Subject: Gas chromatograph with automatic injector and mass detector

Hello,

We supply food, water and forensic laboratories, and need a complete gas chromatograph with its own liquid injector and mass selective detector. We expect to sell 2,000 systems a year.

Each system gets 1,250 mm of bench width, including room to service it. The bench is 750 mm deep, cables included, and a shelf hangs 1,150 mm above it. The total may weigh 110 kg, but two people must carry it in, so no unit may exceed 60 kg. Supply is 230 V single phase, 2,250 W in all. IEC 61010-1 applies, and opening the oven must make it safe.

The oven takes a 30 m column on a 180 mm cage, runs to 450 °C and should cool from there to 50 °C within 5 minutes. The inlet runs to 400 °C on helium at up to 7 bar, through 1/8 inch fittings. Laboratories provide a backing pump with a KF16 connection.

The injector works unattended through eight 2 mL vials (12 x 32 mm), with three 4 mL bottles (15 x 45 mm) for wash and waste. It must deliver 1 µL within 0.1 s. Customers keep their consumables: 10 µL syringes (54 mm scale, 6.5 mm barrel, 42 mm needle of 0.64 mm), 6.3 x 78.5 mm glass liners and 11 mm septa. Analysts clean the ion source themselves, so they must reach it without moving the instrument.

We are aiming at a works cost of EUR 15,000. We have sheet metal, machining and assembly shops, and regular suppliers for castings, forgings, mouldings, extrusions, pressings, printed parts, rubber, glass, ceramics, plating, painting and circuit boards.

Please send us a proposal.

Kind regards

The designer's answer:

**What the bench and the samples demand**

The bench decides the layout, the oven's 450 °C decides the structure, and the needle decides the injector. The needle is 0.64 mm thick and 42 mm long. Standing free, it buckles at π²EI/4L² = 2.2 N, less than a septum can ask. Held at its tip by a sliding foot, with 40 mm free, it bears about 20 N. The foot is therefore essential.

**Three units on one bench**

A detector under the oven makes a stack of 405 + 875 = 1,280 mm, too high for the shelf. Behind the oven, the two depths add up to more than 1,070 mm. So the detector stands on the left, on its own feet, and the closed system is about 895 mm wide. The injector is a tower that lifts off a post beside the inlet. No bracket ties the cabinets together: the heated line between them docks with 5 mm to spare all round.

**Bringing eight vials to one needle**

A straight rack needs about 8 x 16 + 3 x 19 = 185 mm, and a slide at least as long. A turret 100 mm across holds the same glass on a 40 mm radius. Its rim has a gap, which turns under the syringe to open the way to the inlet. The syringe then moves only vertically, and one horizontal guide is saved.

The turret's stepper gives 0.06 N m, or 0.18 N m through 24 and 72 teeth. Starting the loaded turret to 180 degrees per second in 0.05 s takes about 0.02 N m. Two 686 bearings carry its shaft.

**Driving the needle**

The carriage runs 131 mm on an 8 mm ground rod. The needle's tip ends 21.5 mm inside the liner and 5 mm below the heater block's top. An acetal shoe on a blade 45 mm from the rod stops rotation. Its 0.1 mm of play each way moves the needle, 21 mm from the rod, by only 0.05 mm. A second rod would have to be aligned with the first; the shoe floats instead.

A toothed belt lifts the carriage, at 40 mm per motor turn. Weight takes 3.1 N, and reaching 600 mm/s within 10 mm takes another 6 N. The foot's spring gives 4 to 7 N. The drive is rated at 30 N. Without current, detent torque alone would hold 0.026 / 0.0064 = 4.1 N, only 1 N more than the weight, and a needle that slips can stab a hand. A spring-applied brake of 0.2 N m therefore sits on the motor's front end, in the free 33 mm behind the tower's door, and holds 0.2 / 0.0064 = 31 N.

The plunger has a 2 mm lead screw. One microlitre is 5.4 mm, which takes 0.09 s at 60 mm/s. That means 1,800 rpm from a small stepper, so it needs a test.

**An oven that heats and cools with one fan**

The cavity is 310 x 280 x 160 mm, inside a 0.6 mm stainless liner and 33 to 38 mm of ceramic fibre; the door carries a 30 mm microporous quilt. With fibre of 0.1 W/mK, the walls lose about 500 W at 450 °C, so the 1,600 W coil has power left for ramps.

A separate cooling blower would add a second motor. Instead, the 170 mm impeller has blades on both faces: the front ones stir the oven, and the rear ones draw room air through a hood. Its 90 W motor gives 0.31 N m at 2,800 rpm, against an estimated need of 0.2 N m.

Two flaps on one shaft open the 90 mm ducts. At an estimated 37 L/s, the air loads a flap with less than 0.01 N m; the stepper is rated at 0.17 N m. The liner's holes for ducts, shaft and leads are 2 mm larger all round, because the hot liner moves against the cool rear wall.

**The inlet and the heated line**

The inlet is a stainless tube inside an aluminium block with a 100 W cartridge. A raised ring with a 0.2 mm land bites into a gold-plated seal, so no rubber sits at the hot end. At the top a graphite ring, pressed from 1.5 to 1.2 mm, seals the liner. Fingers turn the top nut when the liner is changed.

The line to the detector is a copper tube, which spreads heat evenly. Fixed directly to the chamber, it would lose that heat. It therefore hangs in a stainless neck with a 1 mm wall, 30 mm long, which passes only 16 x 44e-6 x 300 / 0.03 = 7 W.

**A vacuum chamber that opens like a door**

The analyser hangs on the chamber's side plate. Air pressure on the 344 x 90 mm seal presses it shut with 3.1 kN, so two hinges and two thumbscrews are enough. Milled from solid, the chamber would start as a 14.4 kg billet. A length of extruded box weighs 5.9 kg before its ports are cut, and the cost aim settles it. The end plates are welded on, and the sealing face is milled afterwards, so that weld distortion does not matter.

**Processes at 2,000 a year**

- **Shaped covers** are moulded in flame-retardant PC-ABS, mostly 3 mm thick with 1 degree of draft. A EUR 40,000 tool over five years adds EUR 4 a piece. Notch edges lean up to 4 degrees, so that the mould halves shut without rubbing.
- **Flat sides and chassis** are laser-cut and bent, with an inside radius of one thickness. They need no tools of their own.
- **The impeller** repeats one blade window six times, which suits one punch working round an indexed blank.
- **Spine, carriage and radiator** are sawn from aluminium profiles that already contain their guides and grooves.
- **Most inlet parts, the turret's shaft and the special nuts** are turned.

Pump, quadrupole, multiplier, motors, valves and sensors are bought, since 2,000 a year does not repay developing them.

**Power, wiring and safety**

The oven's door switch drops a safety relay in each pole of heater and fan. Most mains parts sit low at the rear, and logic and power boards stand in a cool bay on the right. The carriage is fed by a ribbon in a rolling loop. The analyser's outside leads loop round the side plate's hinges, so they stay connected when it opens.

**Assembly and service**

The oven is built as a unit and lowered onto the base pan. Bulkhead, deck and inlet follow, then column, rear and side covers. Tower and detector are built aside. To clean the source, the analyst vents the chamber, folds back the detector's top, removes two thumbscrews and swings out the plate.

**Check against the brief**

- **Width 1,250 mm:** met; 1,138 mm with the analyser open.
- **Depth 750 mm:** met; about 620 mm with cables and the oven door shut, or 650 mm with an elbow on the port for the backing pump.
- **Height 1,150 mm:** met; 875 mm, or about 1,005 mm while the tower is lifted off.
- **Mass 110 kg:** met; 91 kg. **Heaviest unit 60 kg:** met by estimate, about 49 kg.
- **2,250 W:** to be tested. Oven, fan, inlet, detector heaters and pump take 1,600 + 184 + 100 + 150 + 80 = 2,114 W, which leaves 136 W for the rest. Motors, boards, filament and the supplies' own losses must still be added up against that.
- **Oven at 450 °C:** to be tested. **Cooling in 5 minutes:** to be tested; the estimate is 4.
- **Inlet at 400 °C:** to be tested. An O-ring round the liner would be good to 325 °C, 75 °C too little; the graphite ring bears 450 °C, 50 °C more than needed. A run at 400 °C, with the oven at 450 °C, must show that the flange stays below the lowest temperature at which a cut-out of this type may open; the estimate leaves 240 - 233 = 7 °C.
- **Helium at 7 bar:** to be tested, with the graphite ring tightened by hand.
- **Column, vials, bottles, syringe, liner, septum and gas connections:** met. The 180 mm cage hangs in the 310 x 280 mm cavity; 12 and 15 mm glass has wells of 12.4 and 15.4 mm, the 6.5 mm barrel a 6.6 mm slot, the 6.3 mm liner a 6.6 mm bore and the septum an 11 mm seat. The gas fittings are 1/8 inch.
- **KF16 connection:** met. The turbo pump's hose ends in a KF16 port screwed to the rear panel; a bare hose would give the laboratory's pump line nothing to clamp to.
- **1 µL in 0.1 s:** to be tested; 0.09 s at the intended speed, so starting and stopping may take only 0.01 s each.
- **Eight vials unattended:** to be tested in a full run; turret, lift and plunger each have a motor.
- **Source reached in place:** met; the detector's top and side plate open to the left, within the 1,138 mm above.
- **IEC 61010-1:** missed so far. The door switch cuts both poles, but the open door can't yet bear a stumble. The rest is to be tested.
- **EUR 15,000:** not costed. The turret, shared fan, extruded chamber and untooled chassis serve it.

Two weak points remain. The inlet's cut-out opens at 240 °C, where its flange may reach an estimated 233 °C in normal use. Such devices seldom open that exactly, so a cooler seat, or a higher rating that still protects the inlet, must be worked out before release; the model has neither. The open oven door bears an estimated 70 N at its edge, because its stay then pulls with a lever of only 65 mm about the hinge. Anyone who stumbles against the door could break it loose while hot, so the stay with its bracket and pin, the sill's slot and the lower hinge must be sized and tested for such a push before release. The model doesn't have this change yet: its door parts are not sized for such a push.

design.py (build123d, millimetres) builds the pieces and their assembly, and ends with product, the parts list, where each made piece names the folder of its shop programs. Its other words: bodies: what moves as one, the first standing still; joins: how the copies of a body hold; joints: a tree, each at 0 in the pose drawn; after: joints that move first; holds_by: the pair that keeps a setting, or hand, or load; loose: taken away before the rest moves; stops: copies that meet at the end of a range; loops: pins that close a linkage; couples: gears, screws, belts and cables; followers: pushed along until they touch; springs: their two ends; cables: drawn only; order: each copy with the way it comes from, and how far; show: about six seconds of the product at work; comes_out: pulls right out; along: threaded on before the wire is fixed; bends: pressed aside as the other moves; yearly: how many are made in a year; spec: the ratings, loads, sizes and flows of such a product; drives: what moves each axis; tools: tool points with their payload; unit: two parts of one bought reducer or screw. Part 1 of 7:

FILE: design.py
"""Gas chromatograph with injector tower and mass selective detector.

Cabinet, tower and detector pieces are laid out in the product's frame (origin: the chromatograph's front left
corner on the bench), so that they share their hole patterns. Round and bought pieces stand on their own axis.
"""
import math
from functools import cache

from build123d import *


UP, DOWN, LEFT, RIGHT, FRONT, BACK = (0, 0, 1), (0, 0, -1), (-1, 0, 0), (1, 0, 0), (0, -1, 0), (0, 1, 0)
ADD, CUT, KEEP = Mode.ADD, Mode.SUBTRACT, Mode.INTERSECT

# Walls and gauges
WALL, THIN_WALL, PANE = 3, 2.5, 1.5  # covers, tower mouldings, windows
DRAFT, DEEP_DRAFT = 1, 0.6
SHUT_OFF = 4  # the lean of a notch's edges, along which a mould's halves shut on each other
BLEND = 1.5  # on the covers' outer edges
SHEET, SKIN, FOIL = 1.5, 1, 0.6  # chassis, steel covers, oven liner

# Cabinet
WIDTH, DEPTH, LID_TOP, POD_TOP = 580, 510, 478, 490
PAN_Z, PAN_RIM, PAN_FRONT = 8, 35, 24
FLOOR = PAN_Z + SHEET
DECK_Z = 412
DECK = DECK_Z + SHEET
STRIP_Z = (4, 36)
COLUMN_X = 430.5
BULKHEAD_X = 431
PANEL_X, PANEL_Z, PANEL_DEPTH = (0, 148), (38, 413), 22
PANEL_FRAME_Y = 26.5
FEET = [(x, y) for x in (45, 535) for y in (70, 470)]
SWITCH_AT, SWITCH_BUTTON = (85, 19), (23, 14)
SWITCH_CABLE_AT, SMALL_BUSHING, SWITCH_TAIL = (85, 22), 14, (15, 12)  # the tail shrouds the switch's terminals
BADGE_X, BADGE_Z = (491, 555), (10, 24)
LID_Z, REAR_LID_Z = 416, 430
COVER_X, COVER_BACK = (150, 428), 355
COVER_PIVOT, COVER_OPENS = (325, 468), 100
INSERT_X, INSERT_Y, LOBE_R = (341, 420), (32, 290), 31
PORT_X, PORT_Y, PORT_D = (332, 361), (97, 179), 19
REAR_LID_Y, WING_Y = 359, 280
INLET_DECK_Z, CARRIER_TOP = (414, 428), 422.5
INLET_OPENING, TUBE_NOTCH_X = 62, (60, 77)  # room for fingers round the insert nut, and the way down for its tubes
PARKING_SOCKET = (246, 413)

# Oven door
DOOR_X, DOOR_Z = (150.5, 428), (38, 412.5)
DOOR_PIVOT, DOOR_OPENS = (11.5, 8), 120  # the narrow panel is fixed to the door's frame and swings with it
DOOR_FRAME_X, DOOR_FRAME_Z = (4.5, 423.5), (46, 404.2)
PAD_X, PAD_Z, PAD_SQUEEZE = (22, 400), (64, 386), 2
PAD_GAP, PAD_BEAD = 0.5, (3, 11)  # only a bead, so far outside the oven's mouth, presses on the rim
DOOR_SEAM_X, DOOR_SEAM_Y = (PANEL_X[1] - 5, DOOR_X[0] + 5), 12  # behind this the frame crosses the seam
LATCH_X, LATCH_R, LATCH_LIFT = 378, 26, 5
SCOOP_Y, LEDGE_Z = (3.5, 21.5), (28.5, 31)  # the latch button
BAR_X, BAR_Y, HOOK_X, HOOK_Z = (372, 384), (11.7, 13.7), 416, (219, 231)
BAR_RESTS = [(x, sum(HOOK_Z) / 2 + LATCH_LIFT / 2) for x in (LATCH_X, 408)]  # they take the hook's pull

# Keypad pod
POD_X, POD_BOTTOM, POD_SAG = (432, 578), 63, 6
POD_NOSE, POD_LEAN, POD_CROWN = -32, 1.75, 890
BAND_Z = (363, 429)
POD_MID = sum(POD_X) / 2
KEY_SIZE, KEY_PITCH = (15.5, 9), 19
KEY_COLUMNS = [POD_MID + KEY_PITCH * (i - 2.5) for i in range(6)]
KEYS = [  # x, z, width in pitches
    (KEY_COLUMNS[0] + KEY_PITCH / 2, 274, 2), (KEY_COLUMNS[3], 274, 1), (KEY_COLUMNS[4] + KEY_PITCH / 2, 274, 2),
    *[(x, z, 1) for z in (254, 239, 224, 103, 88) for x in KEY_COLUMNS],
    *[(x, z, 1) for z in range(128, 204, 15) for x in (KEY_COLUMNS[0], KEY_COLUMNS[0] + 31, KEY_COLUMNS[5])],
    *[(x, z, 1) for z in range(128, 204, 15) if z != 188 for x in KEY_COLUMNS[3:5]],
    (KEY_COLUMNS[3] + KEY_PITCH / 2, 188, 2)]
POD_LAMPS = [(523, 342), (547, 342), (523, 328), (523, 314), (547, 314), (523, 300), (547, 300), (450, 310), (500, 323)]
RAMP_LAMPS = [(461, 310, 0), (474.5, 316.5, 45), (488, 323, 0)]
MAT_Y, KEY_BOARD_X, KEY_BOARD_Z = (-8, -6.5), (439, 571), (78, 354)
KEY_WEB, KEY_TRAVEL, PILL_D, PILL_T = (1, 0.4), 0.6, 5, 0.5  # the web is (wide, thick)

# Oven, all
CAVITY_X, CAVITY_Y, CAVITY_Z = (60, 370), (53, 213), (85, 365)
LINER_BACK, OVEN_BACK = 268, 306
SHELL_X, SHELL_TOP, TRAY_TOP = (20, 410), 405, 51
FAN_AT, FAN_D, IMPELLER_Y, BLADES = (215, 225), 170, 231, 6
BLADE_SPAN, BLADE_HEIGHT, BLADE_GAP = (39, FAN_D / 2 - 2), 10, 22
HOOD_X, HOOD_Y, HOOD_Z, HOOD_EYE = (128, 367), 245, (111, 312), 100
HOOD_SLANT = 86  # from the fan's axis to the hood's wall that passes the upper duct at 45 degrees
FAN_STUD_R, GRILLE_R, HEATER_R = 62, 78, 98
SHROUD_X, SHROUD_Z, SHROUD_FEET = (85, 345), (105, 345), (113, 245)
FLAP_AT, DUCT_Z, DUCT_D, DUCT_Y = (318, 345), (160, 313), 90, (267, 512)
FLAP_MOTOR_Z = 66
COLUMN_AT, COLUMN_R = (215, 170, 222), (84, 90)
WIRE_HOLES = [(333, 242), (250, 330)]  # heater and sensor leads through the rear wall
TRANSFORMER_AT, TRANSFORMER, GASKET, GASKET_SQUEEZED = (125, 420), (160, 72), 2, 1.7

# Injector tower
TURRET_AT, NEEDLE_AT = (80, 86), (104, 118)
HEAD_X, NECK_X, TOWER_BACK = (7, 127), 32, 159
TOWER_TOP, SHOULDER_Z, NECK_Z, SKIRT_Z = 872, 638, 612, 518
TOWER_CROWN = 3  # the top is arched, and so much higher in the middle
HEAD_PLAN = [(7, 44), (12, 40), (105, 40), (127, 56)]
NECK_PLAN = [(32, 52), (37, 48), (116, 48), (127, 56)]
BUMP_AT, BUMP_R, DISC_R = (63, 560), 19, 30
WINDOW_X, WINDOW_TOP = 80, 765
TOWER_BASE_X, TOWER_BASE_Y, TOWER_BASE_Z = (30, 130), (42, 161), (436, 454)
TOWER_FEET = [(42, 54), (118, 54), (80, 146)]
TOWER_LAMPS = [(88, 755 - 10.5 * i) for i in range(6)]
TOWER_PIVOT, TOWER_PIN_HOLE, TOWER_DOOR_OPENS = (22, 46.3), 2.48, 90
TURRET_R, VIAL_R, TURRET_Z, TURRET_TOP, WELL_FLOOR = 50, 40, (483, 486), 508, 461
DRUM_R, DRUM_WALL, DRUM_WINDOW = 47.8, 2, (6.5, 471)  # the turret's drum has a window between each two wells: (width, sill)
SAMPLE_ANGLES, BOTTLE_ANGLES = [98 + 24 * i for i in range(8)], (310, 340, 10)

# Injector mechanism, all
POST_AT, POST_D, LOCATOR_AT = (46, 133), 12, (46, 92)
POST_BLOCK_X, POST_BLOCK_Y, POST_BLOCK_TOP = (24, 64), (82, 148), DECK + 10
ROD_AT, LEAD_AT, GUIDE_AT = (113, 137), (84, 120), (99, 125)
FOOT_ROD_AT, SECOND_ROD_AT, FOOT_HOLE_AT = (115.5, 110), (117, 120.5), (111.5, 116)
FOOT_RODS = [FOOT_ROD_AT, SECOND_ROD_AT]  # two, so that the needle foot cannot turn
SPINE_X, SPINE_Y, SPINE_TOP, FIN_X = (39, 119), (148.5, 156.5), 850, (62.5, 65.5)
# The fin's blade points at the guide rod: its shoe stops the carriage from turning, and floats 1 mm toward and from the rod.
BLADE_Y, BLADE_TIP, SHOE_FLOAT, SHOE_PLAY, SHOE_WALL = (139.5, 142.5), 70.5, 1, 0.1, 1.5
BOARD_BRACKET_X, BOARD_BRACKET_Z, STATUS_Y = 38.5, (646, 862), 47
MAGNET_AT, DOOR_SWITCH_AT = (70, 752), (62, 712)
SHELF_Z, TRUNK_AT, CORD_GRIP = (552, 555), (49, 116), 10.5
MODULE, PINION_TEETH, WHEEL_TEETH = 0.5, 24, 72
TURRET_MOTOR_AT = (TURRET_AT[0] - MODULE * (PINION_TEETH + WHEEL_TEETH) / 2, TURRET_AT[1])
BELT_X, BELT_Y, BELT_THICK, PULLEY_D, PULLEY_Z = 84, (139.5, 145.5), 1.4, 12, (505, 815)
LIFT_MOTOR_Y, BELT_TAKE_UP = 124, 3
BELT_KEY, BELT_TOOTH = 2, 0.75  # the clamp strip over its teeth, and the height of a GT2 tooth
STROKE, PLUNGER_STROKE, FOOT_STROKE = 131, 27, 39
NEEDLE_TIP, NEEDLE, BARREL = 527, 42, (6.5, 86)
LOWER_SHELF, UPPER_SHELF, WEB_Y, CARRIAGE_FRONT = (652, 655), (711, 714), (135, 138), 105.5
CARRIAGE_PORTS, CLIP_AT = [(67, 132.5), (117, 127)], (93, 111)
SLIDER_Z, FOOT_Z, BARREL_GUIDE_Z = (666, 678), (525, 529), 590

# Mass detector
MSD_X, MSD_DEPTH, MSD_TOP, MSD_SEAM, MSD_FRONT = (-308, -8), 535, 380, 237, 12
HUMP_X, HUMP_Z, BULGE = (-156, -30), (368, 405), 18
HUMP_MID, HUMP_LENGTH = sum(HUMP_X) / 2, 261
PLINTH_Z, PLINTH_STEP, PLINTH_LIP, ARCH_Y = (4, 35), 2.5, 8, 280
MSD_FLOOR = PLINTH_Z[1] + SHEET
MSD_FEET = [(x, y) for x in (-280, -36) for y in (75, 480)]
LOUVRES, LOUVRE_PITCH, LOUVRE_Z = 33, 5.5, 51
MSD_WINDOW_X, MSD_WINDOW_Z = (-153, -33), (264, 345)
MSD_POD_X, MSD_POD_Z, MSD_POD_SAG, MSD_POD_NOSE = (-297, -165), (221, 384), 14, -18
MSD_POD_MID = sum(MSD_POD_X) / 2
MSD_DISPLAY_Z = (288, 315)
MSD_KEYS = [(MSD_POD_MID + 17.5 * (i - 2.5), 261) for i in range(6)]
MSD_SWITCH_AT = (-225, 19)
LEDGE_HOLES = [(-22, y) for y in (88, 473)]
MSD_HINGE_Y, MSD_HINGE_Z, MSD_HINGE_LENGTH = (92, 434), MSD_SEAM + 3.5, 30

# Vacuum system, all
BEAM_Z, CHAMBER_X, CHAMBER_Y, CHAMBER_Z, CHAMBER_WALL = 304, (-148, -38), (46, 420), (239, 369), 12
LINE_Y, PUMP_Y, STAND_Y = 100, 215, (70, 370)
CHAMBER_FLOOR, WELD_LAND = 20, 4  # the end plates stand back by the land, so that their welds stay off the sealing face
END_PLATE_X = (CHAMBER_X[0] + WELD_LAND, CHAMBER_X[1] - WELD_LAND)
END_PLATE_Z = (CHAMBER_Z[0] + WELD_LAND, CHAMBER_Z[1] - WELD_LAND)
OPENING_Y, OPENING_Z = (66, 400), (264, 344)
RADIATOR_Y, SOURCE_Y, QUADRUPOLE_Y, LINE_END = (120, 339), 82, (141, 321), 48
RADIATOR_GAP, RADIATOR_FOOT = 12, 6  # the gap is kept by ceramic spacers
FOOT_X = (CHAMBER_X[0] + RADIATOR_GAP, CHAMBER_X[0] + RADIATOR_GAP + RADIATOR_FOOT)
PUMP_PORT, PUMP_FLANGE, PUMP_GAP, CLAW_CIRCLE, CLAW_HIGH = 70, (95, 12), 3.9, 110, 24  # ISO 1609 DN 63 ISO-K
CLAW_ANGLES, PUMP_Z = (45, 135, 225, 315), CHAMBER_Z[0] - PUMP_GAP
LINE_ROOM = (22, 40)  # holes in the oven's liner and shell: the line docks with 5 mm to spare all round
GLASS_D, GLASS_T, GLASS_SEAT, GLASS_GASKET = 98, 8, 2.2, 1.5
MSD_BULKHEAD_X, MSD_FAN_AT = -200, (HUMP_MID, 135)


# ---------------------------------------------------------------- Modelling aids
def front(y):
    """Sketch plane with x and z as its coordinates."""
    return Plane.XZ.offset(-y)


def level(z):
    return Plane.XY.offset(z)


def side(x):
    """Sketch plane with y and z as its coordinates."""
    return Plane.YZ.offset(x)


def about(middle, size):
    return middle - size / 2, middle + size / 2


def inset(span, by):
    return span[0] + by, span[1] - by


def polar(centre, radius, angle):
    return centre[0] + radius * math.cos(math.radians(angle)), centre[1] + radius * math.sin(math.radians(angle))


def square(centre, pitch):
    return [(centre[0] + i * pitch / 2, centre[1] + k * pitch / 2) for i in (-1, 1) for k in (-1, 1)]


def stand(point, way=UP):
    """The place of a piece whose own z axis points this way."""
    return Plane(origin=point, x_dir=BACK if way[0] else RIGHT, z_dir=way).location


def block(x, y, z, mode=ADD):
    with Locations((sum(x) / 2, sum(y) / 2, sum(z) / 2)):
        Box(abs(x[1] - x[0]), abs(y[1] - y[0]), abs(z[1] - z[0]), mode=mode)


def rods(points, way, d, length, mode=ADD, draft=0):
    """Cylinders from these points along a way; with draft they narrow as they go."""
    with Locations(*[stand(p, way) for p in points]):
        foot = (Align.CENTER, Align.CENTER, Align.MIN)
        if draft:
            Cone(d / 2, d / 2 - length * math.tan(math.radians(draft)), length, align=foot, mode=mode)
        else:
            Cylinder(d / 2, length, align=foot, mode=mode)


def holes(points, way, d, length):
    rods(points, way, d, length, CUT)


def patch(u, v, radius=0, mode=ADD):
    """A rectangle between two pairs of coordinates, in a sketch."""
    with Locations((sum(u) / 2, sum(v) / 2)):
        if radius:
            RectangleRounded(u[1] - u[0], v[1] - v[0], radius, mode=mode)
        else:
            Rectangle(u[1] - u[0], v[1] - v[0], mode=mode)


def outline(*points, mode=ADD):
    """A polygon in a sketch, whichever way round its corners are listed."""
    turn = sum(a[0] * b[1] - b[0] * a[1] for a, b in zip(points, points[1:] + points[:1]))
    Polygon(*(points if turn > 0 else points[::-1]), align=None, mode=mode)


def prism(plane, points, depth, draft=0, mode=ADD):
    """A polygon extruded along the plane's normal (against it if depth is negative); with draft it narrows."""
    with BuildSketch(plane) as base:
        outline(*points)
    if not draft:
        extrude(base.sketch, depth, mode=mode)
        return
    with BuildSketch(plane.offset(depth)) as end:
        outline(*shrunk(points, abs(depth) * math.tan(math.radians(draft))))
    loft([base.sketch, end.sketch], ruled=True, mode=mode)


def shrunk(points, by):
    """The corners of a polygon whose sides are moved inward."""
    corners = [Vector(p) for p in points]
    hand = math.copysign(1, sum(a.cross(b).Z for a, b in zip(corners, corners[1:] + corners[:1])))
    out = []
    for before, at, after in zip(corners[-1:] + corners[:-1], corners, corners[1:] + corners[:1]):
        m, n = (Vector(0, 0, hand).cross((b - a).normalized()) for a, b in ((before, at), (at, after)))
        out.append(tuple(at + (m + n) * (by / (1 + m.dot(n))))[:2])
    return out


def corners(u, v):
    return [(u[0], v[0]), (u[1], v[0]), (u[1], v[1]), (u[0], v[1])]


def off_rim(body, plane):
    """The edges of a cover's body that do not lie in its rim."""
    return [e for e in body.edges() if abs(plane.to_local_coords(e.center()).Z) > 0.1]


def circles_at(body, z):
    return [e for e in body.edges().filter_by(GeomType.CIRCLE) if e.is_closed and abs(e.arc_center.Z - z) < 0.01]


def tub(plane, points, depth, wall=0, edge=BLEND, draft=DRAFT):
    """The drafted body of a cover, from its rim in the plane, with rounded edges; with a wall, the room in it.
    The inside corners of all covers are rounded with half the wall."""
    with BuildPart() as body:
        prism(plane, shrunk(points, wall), depth - math.copysign(wall, depth), draft)
        if wall or edge:
            fillet(off_rim(body, plane), wall / 2 or edge)
    return body.part


def rib(span, root, way, thick, high, radius, draft=DRAFT):
    """A rib along x that stands this way from its root (y, z) on a wall, with rounded roots."""
    plane = Plane((span[0], *root), x_dir=way, z_dir=RIGHT)
    tip = thick / 2 - high * math.tan(math.radians(draft))
    with BuildSketch(plane) as section:
        patch((-1, 0), about(0, thick + 3 * radius))
        outline((0, -thick / 2), (high, -tip), (high, tip), (0, thick / 2))
        fillet([v for v in section.vertices() if abs(v.X) < 0.01 and abs(v.Y) < thick / 2 + 0.01], radius)
    extrude(section.sketch, span[1] - span[0])


def flat(x, y, z):
    """The first flat of a sheet piece."""
    block(x, y, z)
    return x, y, z


def flange(parent, edge, way, reach, span=None, first=True):
    """Bends a flange from one edge of a flat, as far as the coordinate reach. The inside radius is one thickness.
    The first flange of an edge sets all of that edge back to the start of the bend, so it needs no relief."""
    e, w = (next(i for i in range(3) if v[i]) for v in (edge, way))
    k, t = 3 - e - w, parent[w][1] - parent[w][0]
    outer, back = parent[e][edge[e] > 0], parent[w][way[w] < 0]
    span = span or inset(parent[k], 2 * t + 1)
    centre_e, centre_w = outer - edge[e] * 2 * t, back + way[w] * 2 * t

    def box(along_e, along_w, along_k):
        spans = {e: along_e, w: along_w, k: along_k}
        return [tuple(sorted(spans[i])) for i in range(3)]

    start = [[{e: centre_e, w: centre_w, k: span[0]}[i] for i in range(3)]]
    axis = tuple(int(i == k) for i in range(3))
    with BuildPart(mode=Mode.PRIVATE) as bend:
        rods(start, axis, 4 * t, span[1] - span[0])
        holes(start, axis, 2 * t, span[1] - span[0])
        block(*box((centre_e, outer), (back, centre_w), span), mode=KEEP)
        block(*box((outer - edge[e] * t, outer), (centre_w, reach), span))
    if first:
        block(*box((centre_e, outer), parent[w], parent[k]), mode=CUT)
    add(bend.part)
    return box((outer - edge[e] * t, outer), (back, reach), span)


class Turning:
    """A turned piece along z. Outside and inside are steps (diameter, up to z, kind), from z = start upward.
    kind is a thread's pitch, or FIT for a finished seat; an inside diameter of 0 is solid."""

    def __init__(self, start, outside, inside=(), edge=0.3):
        self.start, self.end, self.edge = start, outside[-1][1], edge
        self.outside, self.inside = self.spans(outside), self.spans(inside or [(0, self.end)])

    def spans(self, steps):
        starts = [self.start, *(s[1] for s in steps)]
        return [(s[0], z, s[1], s[2] if len(s) > 2 else None) for s, z in zip(steps, starts)]

    def contour(self):
        """The outside as (radius, z), with its edges broken; threads start with a chamfer to their root."""
        points, sizes = [], [0, *(s[0] for s in self.outside), 0]
        for i, (d, z0, z1, kind) in enumerate(self.outside):
            size = 0.6 * kind if isinstance(kind, (int, float)) else self.edge
            low, high = (size if d - sizes[n] > 2 * size + 0.1 else 0 for n in (i, i + 2))
            points += [(d / 2 - low, z0), (d / 2, z0 + low), (d / 2, z1 - high), (d / 2 - high, z1)]
        return list(dict.fromkeys(points))

    def bore(self):
        return list(dict.fromkeys((d / 2, z) for d, z0, z1, _ in self.inside for z in (z0, z1)))

    def revolve(self):
        with BuildSketch(Plane.XZ) as section:
            outline(*self.contour(), *self.bore()[::-1])
        revolve(section.sketch, Axis.Z)

    def threads(self):
        return [{"male": male, "d": d, "pitch": kind, "from": [0, 0, z0], "to": [0, 0, z1]}
                for male, steps in ((True, self.outside), (False, self.inside))
                for d, z0, z1, kind in steps if isinstance(kind, (int, float))]


FIT = "fit"


def turned(shape):
    with BuildPart() as piece:
        shape.revolve()
    return piece.part


def stack(*steps):
    """A plain round body for bought parts: steps of (diameter, from z, to z)."""
    for d, z0, z1 in steps:
        rods([(0, 0, z0)], UP, d, z1 - z0)


def ring(outside, bore, z0, z1):
    with BuildPart() as piece:
        stack((outside, z0, z1))
        holes([(0, 0, z0)], UP, bore, z1 - z0)
    return piece.part


# ---------------------------------------------------------------- Screws and their patterns
SCREWS = {  # standard, diameter, length, head diameter, head height, clearance hole, pilot or tap drill, pitch
    "Sheet screw": ("TAPPING 4.2x9.5", 4.2, 9.5, 8, 3.49, 4.8, 3.3, None),
    "Long sheet screw": ("TAPPING 4.2x16", 4.2, 16, 8, 3.49, 4.8, 3.3, None),
    "Small screw": ("TAPPING 2.9x9.5", 2.9, 9.5, 5.5, 2.41, 3.4, 2.3, None),
    "Boss screw": ("TAPPING 2.9x8", 2.9, 8, 5.5, 2.41, 3.4, 2.3, None),
    "Short screw": ("TAPPING 2.9x6.5", 2.9, 6.5, 5.5, 2.41, 3.4, 2.3, None),
    "Motor screw": ("ISO7045 M2.5x6", 2.5, 6, 5, 2.1, 2.9, 2.05, 0.45),
    "Pan screw": ("ISO7045 M3x6", 3, 6, 5.6, 2.4, 3.4, 2.5, 0.5),
    "Long pan screw": ("ISO7045 M3x8", 3, 8, 5.6, 2.4, 3.4, 2.5, 0.5),
    "Large pan screw": ("ISO7045 M4x8", 4, 8, 8, 3.1, 4.5, 3.3, 0.7),
    "Cap screw": ("ISO4762 M4x12", 4, 12, 7, 4, 4.5, 3.3, 0.7),
    "Long cap screw": ("ISO4762 M4x16", 4, 16, 7, 4, 4.5, 3.3, 0.7),
    "Hinge screw": ("ISO4762 M4x10", 4, 10, 7, 4, 4.5, 3.3, 0.7),
    "Block screw": ("ISO4762 M4x20", 4, 20, 7, 4, 4.5, 3.3, 0.7),
    "Radiator screw": ("ISO4762 M4x25", 4, 25, 7, 4, 4.5, 3.3, 0.7),
    "Claw screw": ("ISO4762 M8x35", 8, 35, 13, 8, 9, 6.8, 1.25),
    "Knurled screw": ("knurled thumb screw M4x18", 4, 18, 14, 8, 4.5, 3.3, 0.7),
}
FIXINGS = {name: [] for name in SCREWS}


class Fixing:
    """A pattern of like screws. Their heads look toward out and bear on the plane at the coordinate seat;
    spots are the other two coordinates, and grip is the thickness that they clamp."""

    def __init__(self, screw, out, seat, spots, grip):
        self.screw, self.out, self.seat, self.spots, self.grip = screw, out, seat, spots, grip
        _, self.d, self.length, self.head, _, self.clearance, self.core, self.pitch = SCREWS[screw]
        self.axis = next(i for i in range(3) if out[i])
        self.inward = tuple(-v for v in out)
        first = len(FIXINGS[screw]) + 1
        self.names = [f"{screw}-{first + i}" for i in range(len(spots))]
        FIXINGS[screw] += [stand(p, out) for p in self.points()]

    def points(self, depth=0):
        at = self.seat - depth * self.out[self.axis]
        return [(*s[:self.axis], at, *s[self.axis:]) for s in self.spots]

    def tap_depth(self):
        return self.length - self.grip + 2 * self.pitch

    def drill_depth(self):
        return self.tap_depth() + 3 * self.pitch

    def threads(self, depth=None):
        ends = zip(self.points(self.grip), self.points(self.grip + (depth or self.tap_depth())))
        return [{"male": False, "d": self.d, "pitch": self.pitch, "from": a, "to": b} for a, b in ends]


def clear(*fixings):
    """Clearance holes in the piece that is clamped."""
    for f in fixings:
        holes(f.points(), f.inward, f.clearance, f.grip)


def pilot(*fixings):
    """Holes in the piece that the screws go into: pilots for thread-forming screws, else the plain thread."""
    for f in fixings:
        holes(f.points(f.grip), f.inward, f.d if f.pitch else f.core, f.length - f.grip + 1)


def tapped(*fixings):
    """Blind tapped holes."""
    for f in fixings:
        holes(f.points(f.grip), f.inward, f.d, f.tap_depth())
        holes(f.points(f.grip), f.inward, f.core, f.drill_depth())


def through(thickness, *fixings):
    """Holes tapped right through."""
    for f in fixings:
        holes(f.points(f.grip), f.inward, f.d, thickness)


def relief(*fixings):
    """Room for the tips of screws."""
    for f in fixings:
        holes(f.points(f.grip), f.inward, f.d + 2, f.length)


def bosses(fixing, length, within, shoulder=0):
    """Cored bosses from the clamped piece to the cover's wall, kept within this body; they may widen at a shoulder."""
    with BuildPart(mode=Mode.PRIVATE) as posts:
        rods(fixing.points(fixing.grip), fixing.inward, 2 * fixing.d, length, draft=-DRAFT)
        if shoulder:
            rods(fixing.points(fixing.grip + shoulder), fixing.inward, 2 * fixing.d + 1.8, length - shoulder, draft=-DRAFT)
        rods(fixing.points(fixing.grip), fixing.inward, fixing.core + 0.1, length, CUT, DEEP_DRAFT)
        add(within, mode=KEEP)
    add(posts.part)


def grid(us, vs):
    return [(u, v) for u in us for v in vs]


# Cabinet
STRIP_SCREWS = Fixing("Long sheet screw", BACK, PAN_FRONT + SHEET, [(550, 27)], SHEET)
# Two tabs of the bezel lie on the sill, where the open door bares their screws
SILL_SCREWS = Fixing("Sheet screw", UP, PAN_RIM + THIN_WALL, grid((55, 415), [34]), THIN_WALL)
BEZEL_TAB, TONGUE_AT, TONGUE = 14, (235, 20), (16, 2.4)
CABLE_CLIP_AT = (70, 322)  # the mains switch's cable is held behind the oven
CABLE_CLIP_SCREW = Fixing("Sheet screw", UP, FLOOR + SHEET, [(CABLE_CLIP_AT[0], CABLE_CLIP_AT[1] + 12)], SHEET)
COLUMN_SCREWS = Fixing("Long sheet screw", BACK, PAN_FRONT + SHEET, [(490, 392), (550, 392)], SHEET)
SWITCH_SCREWS = Fixing("Short screw", FRONT, PAN_FRONT - 2, [(SWITCH_AT[0] + i, 22) for i in (-19, 19)], 2)
BULKHEAD_FOOT = Fixing("Sheet screw", DOWN, PAN_Z, grid([444], (60, 270, 480)), SHEET)
BULKHEAD_HEAD = Fixing("Sheet screw", UP, DECK, grid([444], (50, 200, 330, 490)), SHEET)
PANEL_FOOT = Fixing("Sheet screw", DOWN, PAN_Z, grid([15], (35.5, 45.5)), SHEET)
PANEL_HEAD = Fixing("Sheet screw", UP, DECK, [(49, 40)], SHEET)
SIDE_SPOTS = [(60, 23), (470, 23), (45, 401), (306, 401)]
LEFT_SCREWS = Fixing("Sheet screw", LEFT, 0, SIDE_SPOTS, SKIN)
RIGHT_SCREWS = Fixing("Sheet screw", RIGHT, WIDTH, SIDE_SPOTS, SKIN)
REAR_SPLIT = 218
UPPER_REAR_SCREWS = Fixing("Sheet screw", BACK, DEPTH, grid((40, 215, 390, 545), [401]), SKIN)
LOWER_REAR_SCREWS = Fixing("Sheet screw", BACK, DEPTH, grid((40, 545), [23]), SKIN)
REAR_TIE_SCREWS = Fixing("Sheet screw", BACK, DEPTH, grid([444], (REAR_SPLIT - 14, REAR_SPLIT + 14)), SKIN)
ELECTRONICS_LID_SCREWS = Fixing("Sheet screw", UP, LID_Z, grid((445, 560), [REAR_LID_Y + 8]), THIN_WALL)
REAR_LID_SCREWS = Fixing("Sheet screw", UP, DECK + WALL, [(301, 456), (525, 417), (525, 487)], WALL)
INSERT_SCREWS = Fixing("Boss screw", DOWN, LID_TOP - 12, grid((365, 400), (INSERT_Y[0] - 6, INSERT_Y[1] + 6)), 2)
PIVOT_X, PIVOT_Y = inset(COVER_X, 6.4), (COVER_PIVOT[0] - 40, COVER_PIVOT[0] + 20)  # the brackets' outer faces
PIVOT_SCREWS = Fixing("Sheet screw", UP, DECK + SHEET, grid(inset(PIVOT_X, 10), inset(PIVOT_Y, 8)), SHEET)
CARRIER_SCREWS = Fixing("Sheet screw", UP, DECK + THIN_WALL, grid((15, 132), (76, 250)), THIN_WALL)
INLET_DECK_SCREWS = Fixing("Small screw", UP, CARRIER_TOP + 2, grid((11, 137), (54, 150, 265)), 2)
POD_SCREWS = Fixing("Long sheet screw", BACK, WALL, [(POD_MID, 468), (POD_MID - 48, 70), (POD_MID + 48, 70)], WALL)
KEY_BOARD_SCREWS = Fixing("Small screw", BACK, MAT_Y[1] + 1.6, grid(about(POD_MID, 120), (115, 214, 290)) + grid([POD_MID], (115, 214, 290, 346)), 1.6)
DISPLAY_SCREWS = Fixing("Boss screw", BACK, -4.4, grid(about(POD_MID, 122), (374, 418)), 1.6)
CABINET_FANS = [(95, 322), (485, 452)]
FAN_SCREWS = Fixing("Sheet screw", DOWN, DECK_Z, [p for c in CABINET_FANS for p in square(c, 50)], SHEET)

# Door
HINGE_PLATE_T = 2.5  # the lower plate takes the stay's reaction when the open door is pushed
HINGE_SPOTS = [(DOOR_PIVOT[0] + i, 36) for i in (0, 26)]
LOWER_HINGE_SCREWS = Fixing("Sheet screw", UP, PAN_RIM + HINGE_PLATE_T, HINGE_SPOTS, HINGE_PLATE_T)
UPPER_HINGE_SCREWS = Fixing("Sheet screw", UP, DECK + HINGE_PLATE_T, HINGE_SPOTS, HINGE_PLATE_T + SHEET)
PANEL_SCREWS = Fixing("Long sheet screw", BACK, PANEL_DEPTH, grid((40, 125), (57, 393)), SHEET)
DOOR_SCREWS = Fixing("Long sheet screw", BACK, PANEL_DEPTH, grid((185, 270, 345), (57, 393)), SHEET)
HINGE_PIN_SCREWS = [Fixing("Pan screw", out, seat, [DOOR_PIVOT], HINGE_PLATE_T) for out, seat in ((DOWN, PAN_RIM), (UP, DECK + HINGE_PLATE_T))]
BUTTON_SCREWS = Fixing("Boss screw", BACK, BAR_Y[1], grid(about(LATCH_X, 16), [36]), 2)
OVEN_SWITCH_AT = (418, 330)
OVEN_SWITCH_SCREWS = Fixing("Boss screw", FRONT, CAVITY_Y[0] - SHEET, grid(OVEN_SWITCH_AT[:1], about(OVEN_SWITCH_AT[1], 22)), SHEET)
SWITCH_BRACKET_SCREWS = Fixing("Sheet screw", RIGHT, BULKHEAD_X + SHEET, grid([62], about(OVEN_SWITCH_AT[1], 50)), SHEET)

STRIKE_X, STRIKE_Z, STRIKE_T = 407, (196, 268), 2
STRIKE_SCREWS = Fixing("Sheet screw", RIGHT, BULKHEAD_X + SHEET, grid([62], inset(STRIKE_Z, 9)), SHEET)
# The stay's pin runs in a slot of the sill, whose end stops the open door
STAY_AT, STAY_LENGTH, STAY_WIDTH, STAY_Z, STAY_PLAY = (DOOR_PIVOT[0] + 93, 34), 220, 14, (39, 42), 0.2
STAY_PIN_AT = (STAY_AT[0] + STAY_LENGTH, STAY_AT[1])
STAY_SCREW = Fixing("Long pan screw", UP, STAY_Z[1], [STAY_PIN_AT], STAY_Z[1] - STAY_Z[0])
STAY_BRACKET_SCREWS = Fixing("Sheet screw", BACK, PANEL_DEPTH + 2, grid(about(STAY_AT[0], 16), [56]), 2)
# Oven
SHELL_FEET = Fixing("Sheet screw", DOWN, PAN_Z, grid((11, 419), (100, 280)), SHEET)
RIM_FOOT = Fixing("Sheet screw", DOWN, PAN_Z, grid((90, 340), [64]), SHEET)
RIM_HEAD = Fixing("Sheet screw", UP, SHELL_TOP + SKIN, grid((45, 215, 385), [64]), SKIN)
OVEN_SIDE_SCREWS = Fixing("Sheet screw", UP, SHELL_TOP + SKIN, grid([398], (110, 250)), SKIN)
TRAY_LEFT = Fixing("Sheet screw", LEFT, SHELL_X[0], grid((120, 250), [41]), SKIN)
TRAY_RIGHT = Fixing("Sheet screw", RIGHT, SHELL_X[1], grid((120, 250), [41]), SKIN)
WALL_LEFT = Fixing("Sheet screw", LEFT, SHELL_X[0] - SHEET, grid([294], (90, 360)), SHEET)
WALL_RIGHT = Fixing("Sheet screw", RIGHT, SHELL_X[1] + SHEET, grid([294], (90, 360)), SHEET)
SHROUD_SCREWS = Fixing("Pan screw", FRONT, LINER_BACK - 0.8, grid(SHROUD_FEET, inset(SHROUD_Z, -9)), 0.8)
HEATER_SCREWS = Fixing("Pan screw", FRONT, CAVITY_Y[1], [polar(FAN_AT, HEATER_R + 6, a) for a in (0, 90, 180, 270)], 0.8)
SENSOR_SCREWS = Fixing("Pan screw", FRONT, CAVITY_Y[1], [polar(FAN_AT, 98, a) for a in (28, 42)], 0.8)
FAN_STUDS = [polar(FAN_AT, FAN_STUD_R, a) for a in (0, 120, 240)]
HUB_RIVETS = [polar((0, 0), 13, a) for a in (30, 150, 270)]
FLAP_BRACKET_SCREWS = Fixing("Sheet screw", BACK, OVEN_BACK + 2 * SHEET, [(FLAP_AT[0] + x, z) for x, z in ((-26, 82), (26, 82), (-26, 99))], SHEET)
FLAP_MOTOR_SCREWS = Fixing("Pan screw", UP, FLAP_MOTOR_Z + SHEET, square(FLAP_AT, 31)[1:3], SHEET)  # NEMA 17 holes
FLAP_SCREWS = Fixing("Pan screw", BACK, FLAP_AT[1] + 2.3, [(FLAP_AT[0], z + i) for z in DUCT_Z for i in (-14, 14)], 0.8)
INLET_SCREWS = Fixing("Cap screw", UP, SHELL_TOP + 3, [polar(NEEDLE_AT, 28, a) for a in (30, 150, 270)], 3)
HANGER_SCREWS = Fixing("Pan screw", DOWN, CAVITY_Z[1] - SKIN, grid(COLUMN_AT[:1], (191, 202)), SKIN)
CUP_SCREWS = Fixing("Pan screw", DOWN, CAVITY_Z[1] - 0.8, [polar(NEEDLE_AT, 33, a) for a in (90, 270)], 0.8)
WELD_NUTTED = (SHROUD_SCREWS, CUP_SCREWS, HANGER_SCREWS)  # the liner is too thin for a thread

# Boards on standoffs, pneumatics and sockets, all
STANDOFF = 8
MAINS_BOARD, GAS_BOARD = ((235, 415), (392, 492)), ((110, 260), (390, 480))
LOGIC_BOARD, POWER_BOARD, INJECTOR_BOARD = ((70, 300), (220, 380)), ((70, 330), (50, 200)), ((66, 148), (660, 850))
MAINS_BOARD_SCREWS = Fixing("Pan screw", UP, PAN_Z + STANDOFF + 1.6, grid(*(inset(s, 6) for s in MAINS_BOARD)), 1.6)
GAS_BOARD_SCREWS = Fixing("Pan screw", UP, DECK_Z + STANDOFF + 1.6, grid(*(inset(s, 6) for s in GAS_BOARD)), 1.6)
LOGIC_BOARD_SCREWS = Fixing("Pan screw", RIGHT, BULKHEAD_X + STANDOFF + 1.6,
                            grid((76, 185, 294), inset(LOGIC_BOARD[1], 6)) + [(76, 305), (294, 305)], 1.6)
POWER_BOARD_SCREWS = Fixing("Pan screw", RIGHT, BULKHEAD_X + STANDOFF + 1.6, grid((76, 200, 324), inset(POWER_BOARD[1], 6)) + [(245, 101)], 1.6)
INJECTOR_BOARD_SCREWS = Fixing("Pan screw", LEFT, BOARD_BRACKET_X + SHEET - STANDOFF - 1.6, grid(inset(INJECTOR_BOARD[0], 12), (666, 755, 844)), 1.6)
SHIELD_SCREWS = Fixing("Sheet screw", UP, DECK + SKIN, grid((93, 277), [435]), SKIN)
MANIFOLD_X, MANIFOLD_Y, MANIFOLD_H = (35, 65), (388, 500), 15
MANIFOLD_SCREWS = Fixing("Large pan screw", DOWN, DECK_Z, [(41, 423), (59, 474)], SHEET)
VALVE_Y, SENSOR_Y, TRAP_AT = (421, 443, 465), (404, 482), (24, 320)  # purge, split and carrier valves; inlet and supply sensors
FLOW_X, FLOW_Y, FLOW_SENSOR, FLOW_PORT_Z = 22, (400, 484), (14, 24, 24), 424  # sensors for the total flow and the purge flow
FLOW_SCREWS = Fixing("Pan screw", DOWN, DECK_Z, [(FLOW_X, y + i) for y in FLOW_Y for i in about(0, 14)], SHEET)
TRAP_SCREWS = Fixing("Sheet screw", UP, DECK + SHEET, [(TRAP_AT[0] + 15, TRAP_AT[1])], SHEET)
MAINS_INLET_AT, SIGNAL_SOCKETS = (190, 130), [(45, 370), (540, 290), (540, 250)]
MAINS_INLET_SCREWS = Fixing("Short screw", BACK, DEPTH + 3, grid(about(MAINS_INLET_AT[0], 42), MAINS_INLET_AT[1:]), 3)
SOCKET_SCREWS = Fixing("Pan screw", BACK, DEPTH, [(x + i, z) for x, z in SIGNAL_SOCKETS for i in (-12.5, 12.5)], SKIN)
EARTH_STUDS = [(218, 488, FLOOR), (-150, 485, MSD_FLOOR)]
RELAY_AT, RELAY = (390, 352), (45, 58, 23)
RELAY_SCREWS = Fixing("Large pan screw", UP, FLOOR + 3, grid(RELAY_AT[:1], about(RELAY_AT[1], 47.6)), 3)  # the usual holes of a panel relay

# Tower
POST_BLOCK_SCREWS = Fixing("Block screw", UP, POST_BLOCK_TOP + 0.8, grid((36, 57), (104, 141)), POST_BLOCK_TOP + 0.8 - DECK_Z)
# The block is screwed to a plate under the deck, which stands on the oven's rim at two points and on its left wall at a third.
POST_PLATE_X, POST_PLATE_Y, POST_PLATE_Z, INLET_HOLE = (22, 148), (53, 163), (SHELL_TOP + SKIN, DECK_Z), 72
POST_PLATE_SCREWS = Fixing("Cap screw", UP, DECK, [(33, 62), (120, 62), (30, 155)], DECK - SHELL_TOP)
SPINE_MID = sum(SPINE_Y) / 2
SPINE_FOOT = Fixing("Cap screw", DOWN, TOWER_BASE_Z[1] - THIN_WALL, grid((58, 102), [SPINE_MID]), THIN_WALL)
SPINE_HEAD = Fixing("Large pan screw", UP, SPINE_TOP + 2, grid((76, 102), [SPINE_MID]), 2)
ROD_SCREW = Fixing("Large pan screw", UP, SPINE_TOP + 2, [ROD_AT], 2)
TOWER_SHELL_SCREWS = Fixing("Large pan screw", BACK, TOWER_BACK, grid((58, 102), (480, 620, 790)), THIN_WALL)
SHELF_SCREWS = Fixing("Large pan screw", FRONT, SPINE_Y[0] - 3, grid([50], (569, 585)), 3)
BOARD_BRACKET_SCREWS = Fixing("Large pan screw", FRONT, SPINE_Y[0] - SHEET, grid([54], (665, 825)), SHEET)
HOME_SENSOR_SCREW = Fixing("Pan screw", FRONT, SPINE_Y[0] - 2, [(99.7, 698)], 2)  # at the top, the carriage's web stands before its eye
TURRET_SENSOR_SCREW = Fixing("Pan screw", UP, SHELF_Z[1] + 2, [(90, 64)], 2)
TURRET_MOTOR_SCREWS = Fixing("Motor screw", UP, SHELF_Z[1], square(TURRET_MOTOR_AT, 23), 3)  # NEMA 11 holes
HOUSING_SCREWS = Fixing("Long pan screw", UP, SHELF_Z[1], grid(TURRET_AT[:1], about(TURRET_AT[1], 22)), 3)
TURRET_WASHER = (12, 3.2, 0, 1)  # as wide as the shaft's shoulder
TURRET_SCREW = Fixing("Long pan screw", DOWN, TURRET_TOP - THIN_WALL - TURRET_WASHER[3], [TURRET_AT], TURRET_WASHER[3] + 0.2)
LIFT_MOTOR_SCREWS = Fixing("Pan screw", BACK, LIFT_MOTOR_Y + 2, square((BELT_X, PULLEY_Z[1]), 31), 2)  # NEMA 17 holes
PLUNGER_MOTOR_SCREWS = Fixing("Motor screw", DOWN, UPPER_SHELF[0], square(LEAD_AT, 23)[::3], 3)  # NEMA 11 holes
LEAD_NUT_SCREWS = Fixing("Small screw", UP, SLIDER_Z[1] + 2, grid(LEAD_AT[:1], about(LEAD_AT[1], 14)), 2)
LOWER_SHELF_SCREWS = Fixing("Long pan screw", DOWN, LOWER_SHELF[0], CARRIAGE_PORTS, 3)
BARREL_GUIDE_SCREWS = Fixing("Pan screw", DOWN, LOWER_SHELF[0] - SHEET, grid((95, 102), [132]), SHEET)
UPPER_SHELF_SCREWS = Fixing("Long pan screw", UP, UPPER_SHELF[1], CARRIAGE_PORTS, 3)
DOOR_SWITCH_SCREWS = Fixing("Boss screw", FRONT, STATUS_Y, grid(DOOR_SWITCH_AT[:1], about(DOOR_SWITCH_AT[1], 22)), SHEET)
LAMP_SCREWS = Fixing("Boss screw", FRONT, STATUS_Y, grid([76], (708, 738)), SHEET)

# Detector
PLINTH_SCREWS = Fixing("Long sheet screw", UP, MSD_FLOOR, grid((-285, -31), (120, 440)), SHEET)
MSD_SWITCH_SCREWS = Fixing("Boss screw", UP, MSD_FLOOR, grid(about(MSD_SWITCH_AT[0], 16), [42]), SHEET)
SWITCH_COVER_X, SWITCH_COVER_Y, SWITCH_COVER_Z = about(MSD_SWITCH_AT[0], 30), (22, 78), 9
SWITCH_COVER_SCREWS = Fixing("Sheet screw", DOWN, PLINTH_Z[1] - SKIN, grid(about(MSD_SWITCH_AT[0], 43), [54]), SKIN)
FRAME_FOOT = Fixing("Sheet screw", DOWN, PLINTH_Z[1], grid((-255, -65), (26, MSD_DEPTH - 15)), SHEET)
MSD_BULKHEAD_FOOT = Fixing("Sheet screw", DOWN, PLINTH_Z[1], grid([MSD_BULKHEAD_X + 12], (80, 270, 460)), SHEET)
STAND_FEET = Fixing("Sheet screw", DOWN, PLINTH_Z[1], grid(about(HUMP_MID, 60), [y + 14 for y in STAND_Y]), SHEET)
RAIL_FRONT = Fixing("Sheet screw", FRONT, MSD_FRONT, [(-178, 355)], SHEET)
RAIL_BACK = Fixing("Sheet screw", BACK, MSD_DEPTH - SKIN, [(-178, 355)], SHEET)
LOWER_FRONT_SCREWS = Fixing("Small screw", BACK, MSD_FRONT + SHEET, grid((-280, -175, -20), (75, 215)), SHEET)
UPPER_FRONT_SCREWS = Fixing("Small screw", BACK, MSD_FRONT + SHEET, grid((-292, -20), (255, 345)), SHEET)
MSD_POD_SCREWS = Fixing("Long sheet screw", BACK, WALL, [(MSD_POD_MID, 368), (MSD_POD_MID - 42, 247), (MSD_POD_MID + 42, 247)], WALL)
MSD_DISPLAY_SCREWS = Fixing("Boss screw", BACK, -4.9, grid(about(MSD_POD_MID, 106), (272, 324)), 1.6)
MSD_FAN_SCREWS = Fixing("Sheet screw", FRONT, MSD_FRONT, square(MSD_FAN_AT, 82.5), SHEET)
MSD_LEFT_SCREWS = Fixing("Sheet screw", LEFT, MSD_X[0], grid((42, 505), [51]), SKIN)
MSD_RIGHT_SCREWS = Fixing("Sheet screw", RIGHT, MSD_X[1], grid((80, 270, 505), [51]), SKIN)
HUMP_STARTS = [MSD_FRONT + 0.5, MSD_DEPTH - HUMP_LENGTH]
HUMP_EARS = (50, HUMP_LENGTH - 50)
HUMP_SCREWS = Fixing("Sheet screw", UP, HUMP_Z[0] + WALL, grid([HUMP_X[0] - 14], [HUMP_STARTS[1] + e for e in HUMP_EARS]), WALL)
PEG_X, PEG, VALVE_LEAD_X = HUMP_X[1] - WALL / 2, (2.4, 10, 5), -125
MSD_BOARD_SCREWS = Fixing("Pan screw", LEFT, MSD_BULKHEAD_X + SHEET - STANDOFF - 1.6, grid((70, 310), (65, 215)), 1.6)
SUPPLY_SCREWS = Fixing("Large pan screw", DOWN, PLINTH_Z[1], grid((-258, -222), (360, 480)), SHEET)
DYNODE_SUPPLY_X, DYNODE_SUPPLY_Y, DYNODE_SUPPLY_Z = MSD_BULKHEAD_X + 26, (410, 490), (172, 212)
DYNODE_SUPPLY_SCREWS = Fixing("Large pan screw", LEFT, MSD_BULKHEAD_X, grid(inset(DYNODE_SUPPLY_Y, 10), [sum(DYNODE_SUPPLY_Z) / 2]), SHEET)
MSD_INLET_AT, MSD_SWITCH_CABLE_AT, FORELINE_AT = (-120, 80), (MSD_SWITCH_AT[0], 64), (HUMP_MID, 150)

MSD_INLET_SCREWS = Fixing("Short screw", BACK, MSD_DEPTH - SKIN + 3, grid(about(MSD_INLET_AT[0], 42), MSD_INLET_AT[1:]), 3)
MSD_SOCKETS = [(-228, 168), (-264, 168)]  # remote start and network
MSD_SOCKET_SCREWS = Fixing("Pan screw", BACK, MSD_DEPTH - SKIN, [(x + i, z) for x, z in MSD_SOCKETS for i in about(0, 25)], SHEET)
FORELINE_PORT_Z = (-25, 22)  # from the rear panel's face; its ends leave room for the clamps
FORELINE_SCREWS = Fixing("Sheet screw", BACK, MSD_DEPTH - SKIN + 3, [polar(FORELINE_AT, 23, a) for a in (0, 120, 240)], 3)
STAND_HEADS = Fixing("Large pan screw", DOWN, CHAMBER_Z[0] - 2, grid(about(HUMP_MID, 88), [y - 12 for y in STAND_Y]), 2)
STAND_X, STAND_FLANGE, BRACE_Z = inset(CHAMBER_X, -2), 24, (62, 228)
BRACE_SCREWS = Fixing("Sheet screw", RIGHT, STAND_X[1] + SHEET, grid([y + 14 for y in STAND_Y], inset(BRACE_Z, 12)), SHEET)
PUMP_SCREWS = Fixing("Claw screw", DOWN, CHAMBER_Z[0] - CLAW_HIGH, [polar((HUMP_MID, PUMP_Y), CLAW_CIRCLE / 2, a) for a in CLAW_ANGLES], CLAW_HIGH)
GLASS_SCREWS = Fixing("Long cap screw", FRONT, CHAMBER_Y[0] - CHAMBER_WALL - 9, square((HUMP_MID, BEAM_Z), 80), 9)
LINE_SCREWS = Fixing("Cap screw", RIGHT, CHAMBER_X[1] + 6, grid([LINE_Y], about(BEAM_Z, 40)), 6)
SIDE_PLATE_X = CHAMBER_X[0] - CHAMBER_WALL
SIDE_PLATE_SCREWS = Fixing("Knurled screw", LEFT, SIDE_PLATE_X, grid((54, 413), [BEAM_Z]), CHAMBER_WALL)
RADIATOR_SCREWS = Fixing("Radiator screw", RIGHT, FOOT_X[1], grid((160, 290), about(BEAM_Z, 54)), RADIATOR_GAP + RADIATOR_FOOT)
RADIATOR_HEATER_SCREWS = Fixing("Pan screw", RIGHT, FOOT_X[1] + 2, grid((308, 328), [BEAM_Z - 27]), 2)
SOURCE_HEATER_SCREWS = Fixing("Pan screw", FRONT, SOURCE_Y - 2.5, grid([HUMP_MID], about(BEAM_Z, 23)), 2.5)
YOKE_Y, YOKE_GAP, SOURCE_MAGNET = (111, 125), 70, (12, 6)
YOKE_SCREWS = Fixing("Pan screw", RIGHT, CHAMBER_X[0] + 2, grid([sum(YOKE_Y) / 2], about(BEAM_Z, 40)), 2)
TOP_FILAMENT_SCREW = Fixing("Pan screw", UP, BEAM_Z + 20, [(HUMP_MID, 113)], 3)
LOW_FILAMENT_SCREW = Fixing("Pan screw", DOWN, BEAM_Z - 20, [(HUMP_MID, 113)], 3)
VALVE_PORTS = [(HUMP_MID, 90), (HUMP_MID, 150)]
LEAF, PLATE_HINGE_LENGTH, PLATE_HINGE_Z, LEAF_PITCH = 4, 36, about(BEAM_Z, 74), 20
PLATE_PIVOT = (SIDE_PLATE_X - LEAF, CHAMBER_Y[1] + CHAMBER_WALL + LEAF)
LEAF_SCREW_Z = [z for middle in PLATE_HINGE_Z for z in about(middle, LEAF_PITCH)]
SIDE_HINGE_SCREWS = Fixing("Hinge screw", LEFT, PLATE_PIVOT[0], grid([417], LEAF_SCREW_Z), LEAF)
END_HINGE_SCREWS = Fixing("Hinge screw", BACK, PLATE_PIVOT[1], grid([CHAMBER_X[0] + 14], LEAF_SCREW_Z), LEAF)
# The dowel sets the closing plate's height 8 mm before the line's end enters the source; its slot leaves room for the swing.
PLATE_DOWEL_AT, PLATE_DOWEL, DOWEL_SLOT = (55, 257), (6, 18), (8, 6.1)
SIDE_BOARD_SCREWS = Fixing("Cap screw", LEFT, SIDE_PLATE_X - 7, grid((110, 320), about(BEAM_Z, 70)), 7)


# ---------------------------------------------------------------- Chromatograph covers
def bezel_skin(wall=0):
    shape = [(0, STRIP_Z[0]), (WIDTH, STRIP_Z[0]), (WIDTH, POD_TOP), (COLUMN_X, POD_TOP), (COLUMN_X, STRIP_Z[1]), (0, STRIP_Z[1])]
    with BuildPart() as body:
        add(tub(front(PAN_FRONT), shape, PAN_FRONT, wall, edge=0))
        if not wall:
            block(BADGE_X, (0, 0.6), BADGE_Z, CUT)
    return body.part


def bezel_notches():
    with BuildPart() as notches:
        with Locations(Plane((LATCH_X, PAN_FRONT / 2, STRIP_Z[1]), x_dir=UP, z_dir=BACK)):  # finger recess
            Cone(LATCH_R, LATCH_R + PAN_FRONT * math.tan(math.radians(SHUT_OFF)), PAN_FRONT)
        prism(front(PAN_FRONT), corners(about(LATCH_X, 3 * LATCH_R), (0, 40)), PAN_FRONT, SHUT_OFF, KEEP)
        prism(front(PAN_FRONT), corners((DOOR_PIVOT[0] - 7.5, DOOR_PIVOT[0] + 29), (29, 40)), PAN_FRONT - WALL - 0.2, SHUT_OFF)  # hinge plate
    return notches.part


def bezel_moulding():
    with BuildPart() as bezel:
        add(bezel_skin())
        add(bezel_skin(WALL), mode=CUT)
        for fixing in (STRIP_SCREWS, COLUMN_SCREWS):
            bosses(fixing, PAN_FRONT, bezel_skin(WALL))
        block(about(SWITCH_AT[0], SWITCH_BUTTON[0] + 1), (0, WALL), about(SWITCH_AT[1], SWITCH_BUTTON[1] + 1), CUT)
        add(bezel_notches(), mode=CUT)
        block(about(POD_MID, 76), (0, WALL), (90, 385), CUT)  # ribbons to the pod
        clear(POD_SCREWS)
        for x, y in SILL_SCREWS.spots:
            tab = [(PAN_FRONT - 8, STRIP_Z[1] - 1), (PAN_FRONT - 5, SILL_SCREWS.seat), (y + 7, SILL_SCREWS.seat), (y + 7, PAN_RIM)]
            prism(side(x - BEZEL_TAB / 2), tab, BEZEL_TAB)
        prism(front(WALL), corners(about(TONGUE_AT[0], TONGUE[0]), about(TONGUE_AT[1], TONGUE[1])), WALL - PAN_FRONT - 4, DEEP_DRAFT)
    return bezel.part


def make_bezel():
    with BuildPart() as bezel:
        add(bezel_moulding())
        clear(SILL_SCREWS)
    return bezel.part


def fixed_panel_skin(wall=0):
    return tub(front(PANEL_DEPTH), corners(PANEL_X, PANEL_Z), PANEL_DEPTH, wall)


def frame_crossing():
    """Room for the door's frame in the two walls of the seam."""
    lower_flange = (DOOR_FRAME_Z[0], DOOR_FRAME_Z[0] + SHEET)  # it holds the open door against the stay, and crosses at its full depth
    with BuildPart() as room:
        prism(front(PANEL_DEPTH), corners(DOOR_SEAM_X, inset(DOOR_FRAME_Z, -2.5)), PANEL_DEPTH - DOOR_SEAM_Y, SHUT_OFF)
        prism(front(PANEL_DEPTH), corners(inset(DOOR_SEAM_X, -2), inset(lower_flange, -2.5)), PANEL_DEPTH - WALL, SHUT_OFF)
    return room.part


DOOR_RIB_Z, RIB = (140, 225, 310), 1.8
DOOR_PIN_HOLES = [((*DOOR_PIVOT, PANEL_Z[0]), UP), ((*DOOR_PIVOT, PANEL_Z[1]), DOWN)]


def panel_moulding():
    with BuildPart() as panel:
        add(fixed_panel_skin())
        add(fixed_panel_skin(WALL), mode=CUT)
        bosses(PANEL_SCREWS, PANEL_DEPTH, fixed_panel_skin(WALL))
        for z in DOOR_RIB_Z:
            rib(inset(PANEL_X, 2), (WALL, z), BACK, RIB, 8, WALL / 4)
        add(frame_crossing(), mode=CUT)
    return panel.part


def make_fixed_panel():
    with BuildPart() as panel:
        add(panel_moulding())
        for point, way in DOOR_PIN_HOLES:
            holes([point], way, 7.5, 5)
    return panel.part


def door_skin(wall=0):
    return tub(front(PANEL_DEPTH), corners(DOOR_X, DOOR_Z), PANEL_DEPTH, wall)


def door_notches():
    with BuildPart() as notches:
        prism(front(PANEL_DEPTH), corners(about(LATCH_X, 2 * LATCH_R + 3), (30, 45)), PANEL_DEPTH - WALL, SHUT_OFF)  # for the latch
        add(frame_crossing())
    return notches.part


def make_door():
    with BuildPart() as door:
        add(door_skin())
        add(door_skin(WALL), mode=CUT)
        bosses(DOOR_SCREWS, PANEL_DEPTH, door_skin(WALL))
        for z in DOOR_RIB_Z:  # they also keep the latch bar in its notches
            rib(inset(DOOR_X, 2), (WALL, z), BACK, RIB, BAR_Y[0] - WALL - 0.3, WALL / 4)
        add(door_notches(), mode=CUT)
    return door.part


def latch_button_skin():
    """A scoop: a finger goes in under its ledge and lifts it."""
    (nose, back), top, rise = SCOOP_Y, DOOR_Z[0] + 1.5, 0.3
    lean = (back - nose) * math.tan(math.radians(SHUT_OFF))
    section = [(nose, top), (nose, LEDGE_Z[0] + rise), (back - THIN_WALL, LEDGE_Z[0]), (back - THIN_WALL, 0), (back, 0), (back, top + lean)]
    with BuildPart() as body:
        rods([(LATCH_X, back, STRIP_Z[1])], FRONT, 2 * LATCH_R - 1, back - nose, draft=SHUT_OFF)
        prism(side(LATCH_X - LATCH_R), section, 2 * LATCH_R, mode=KEEP)
    return body.part
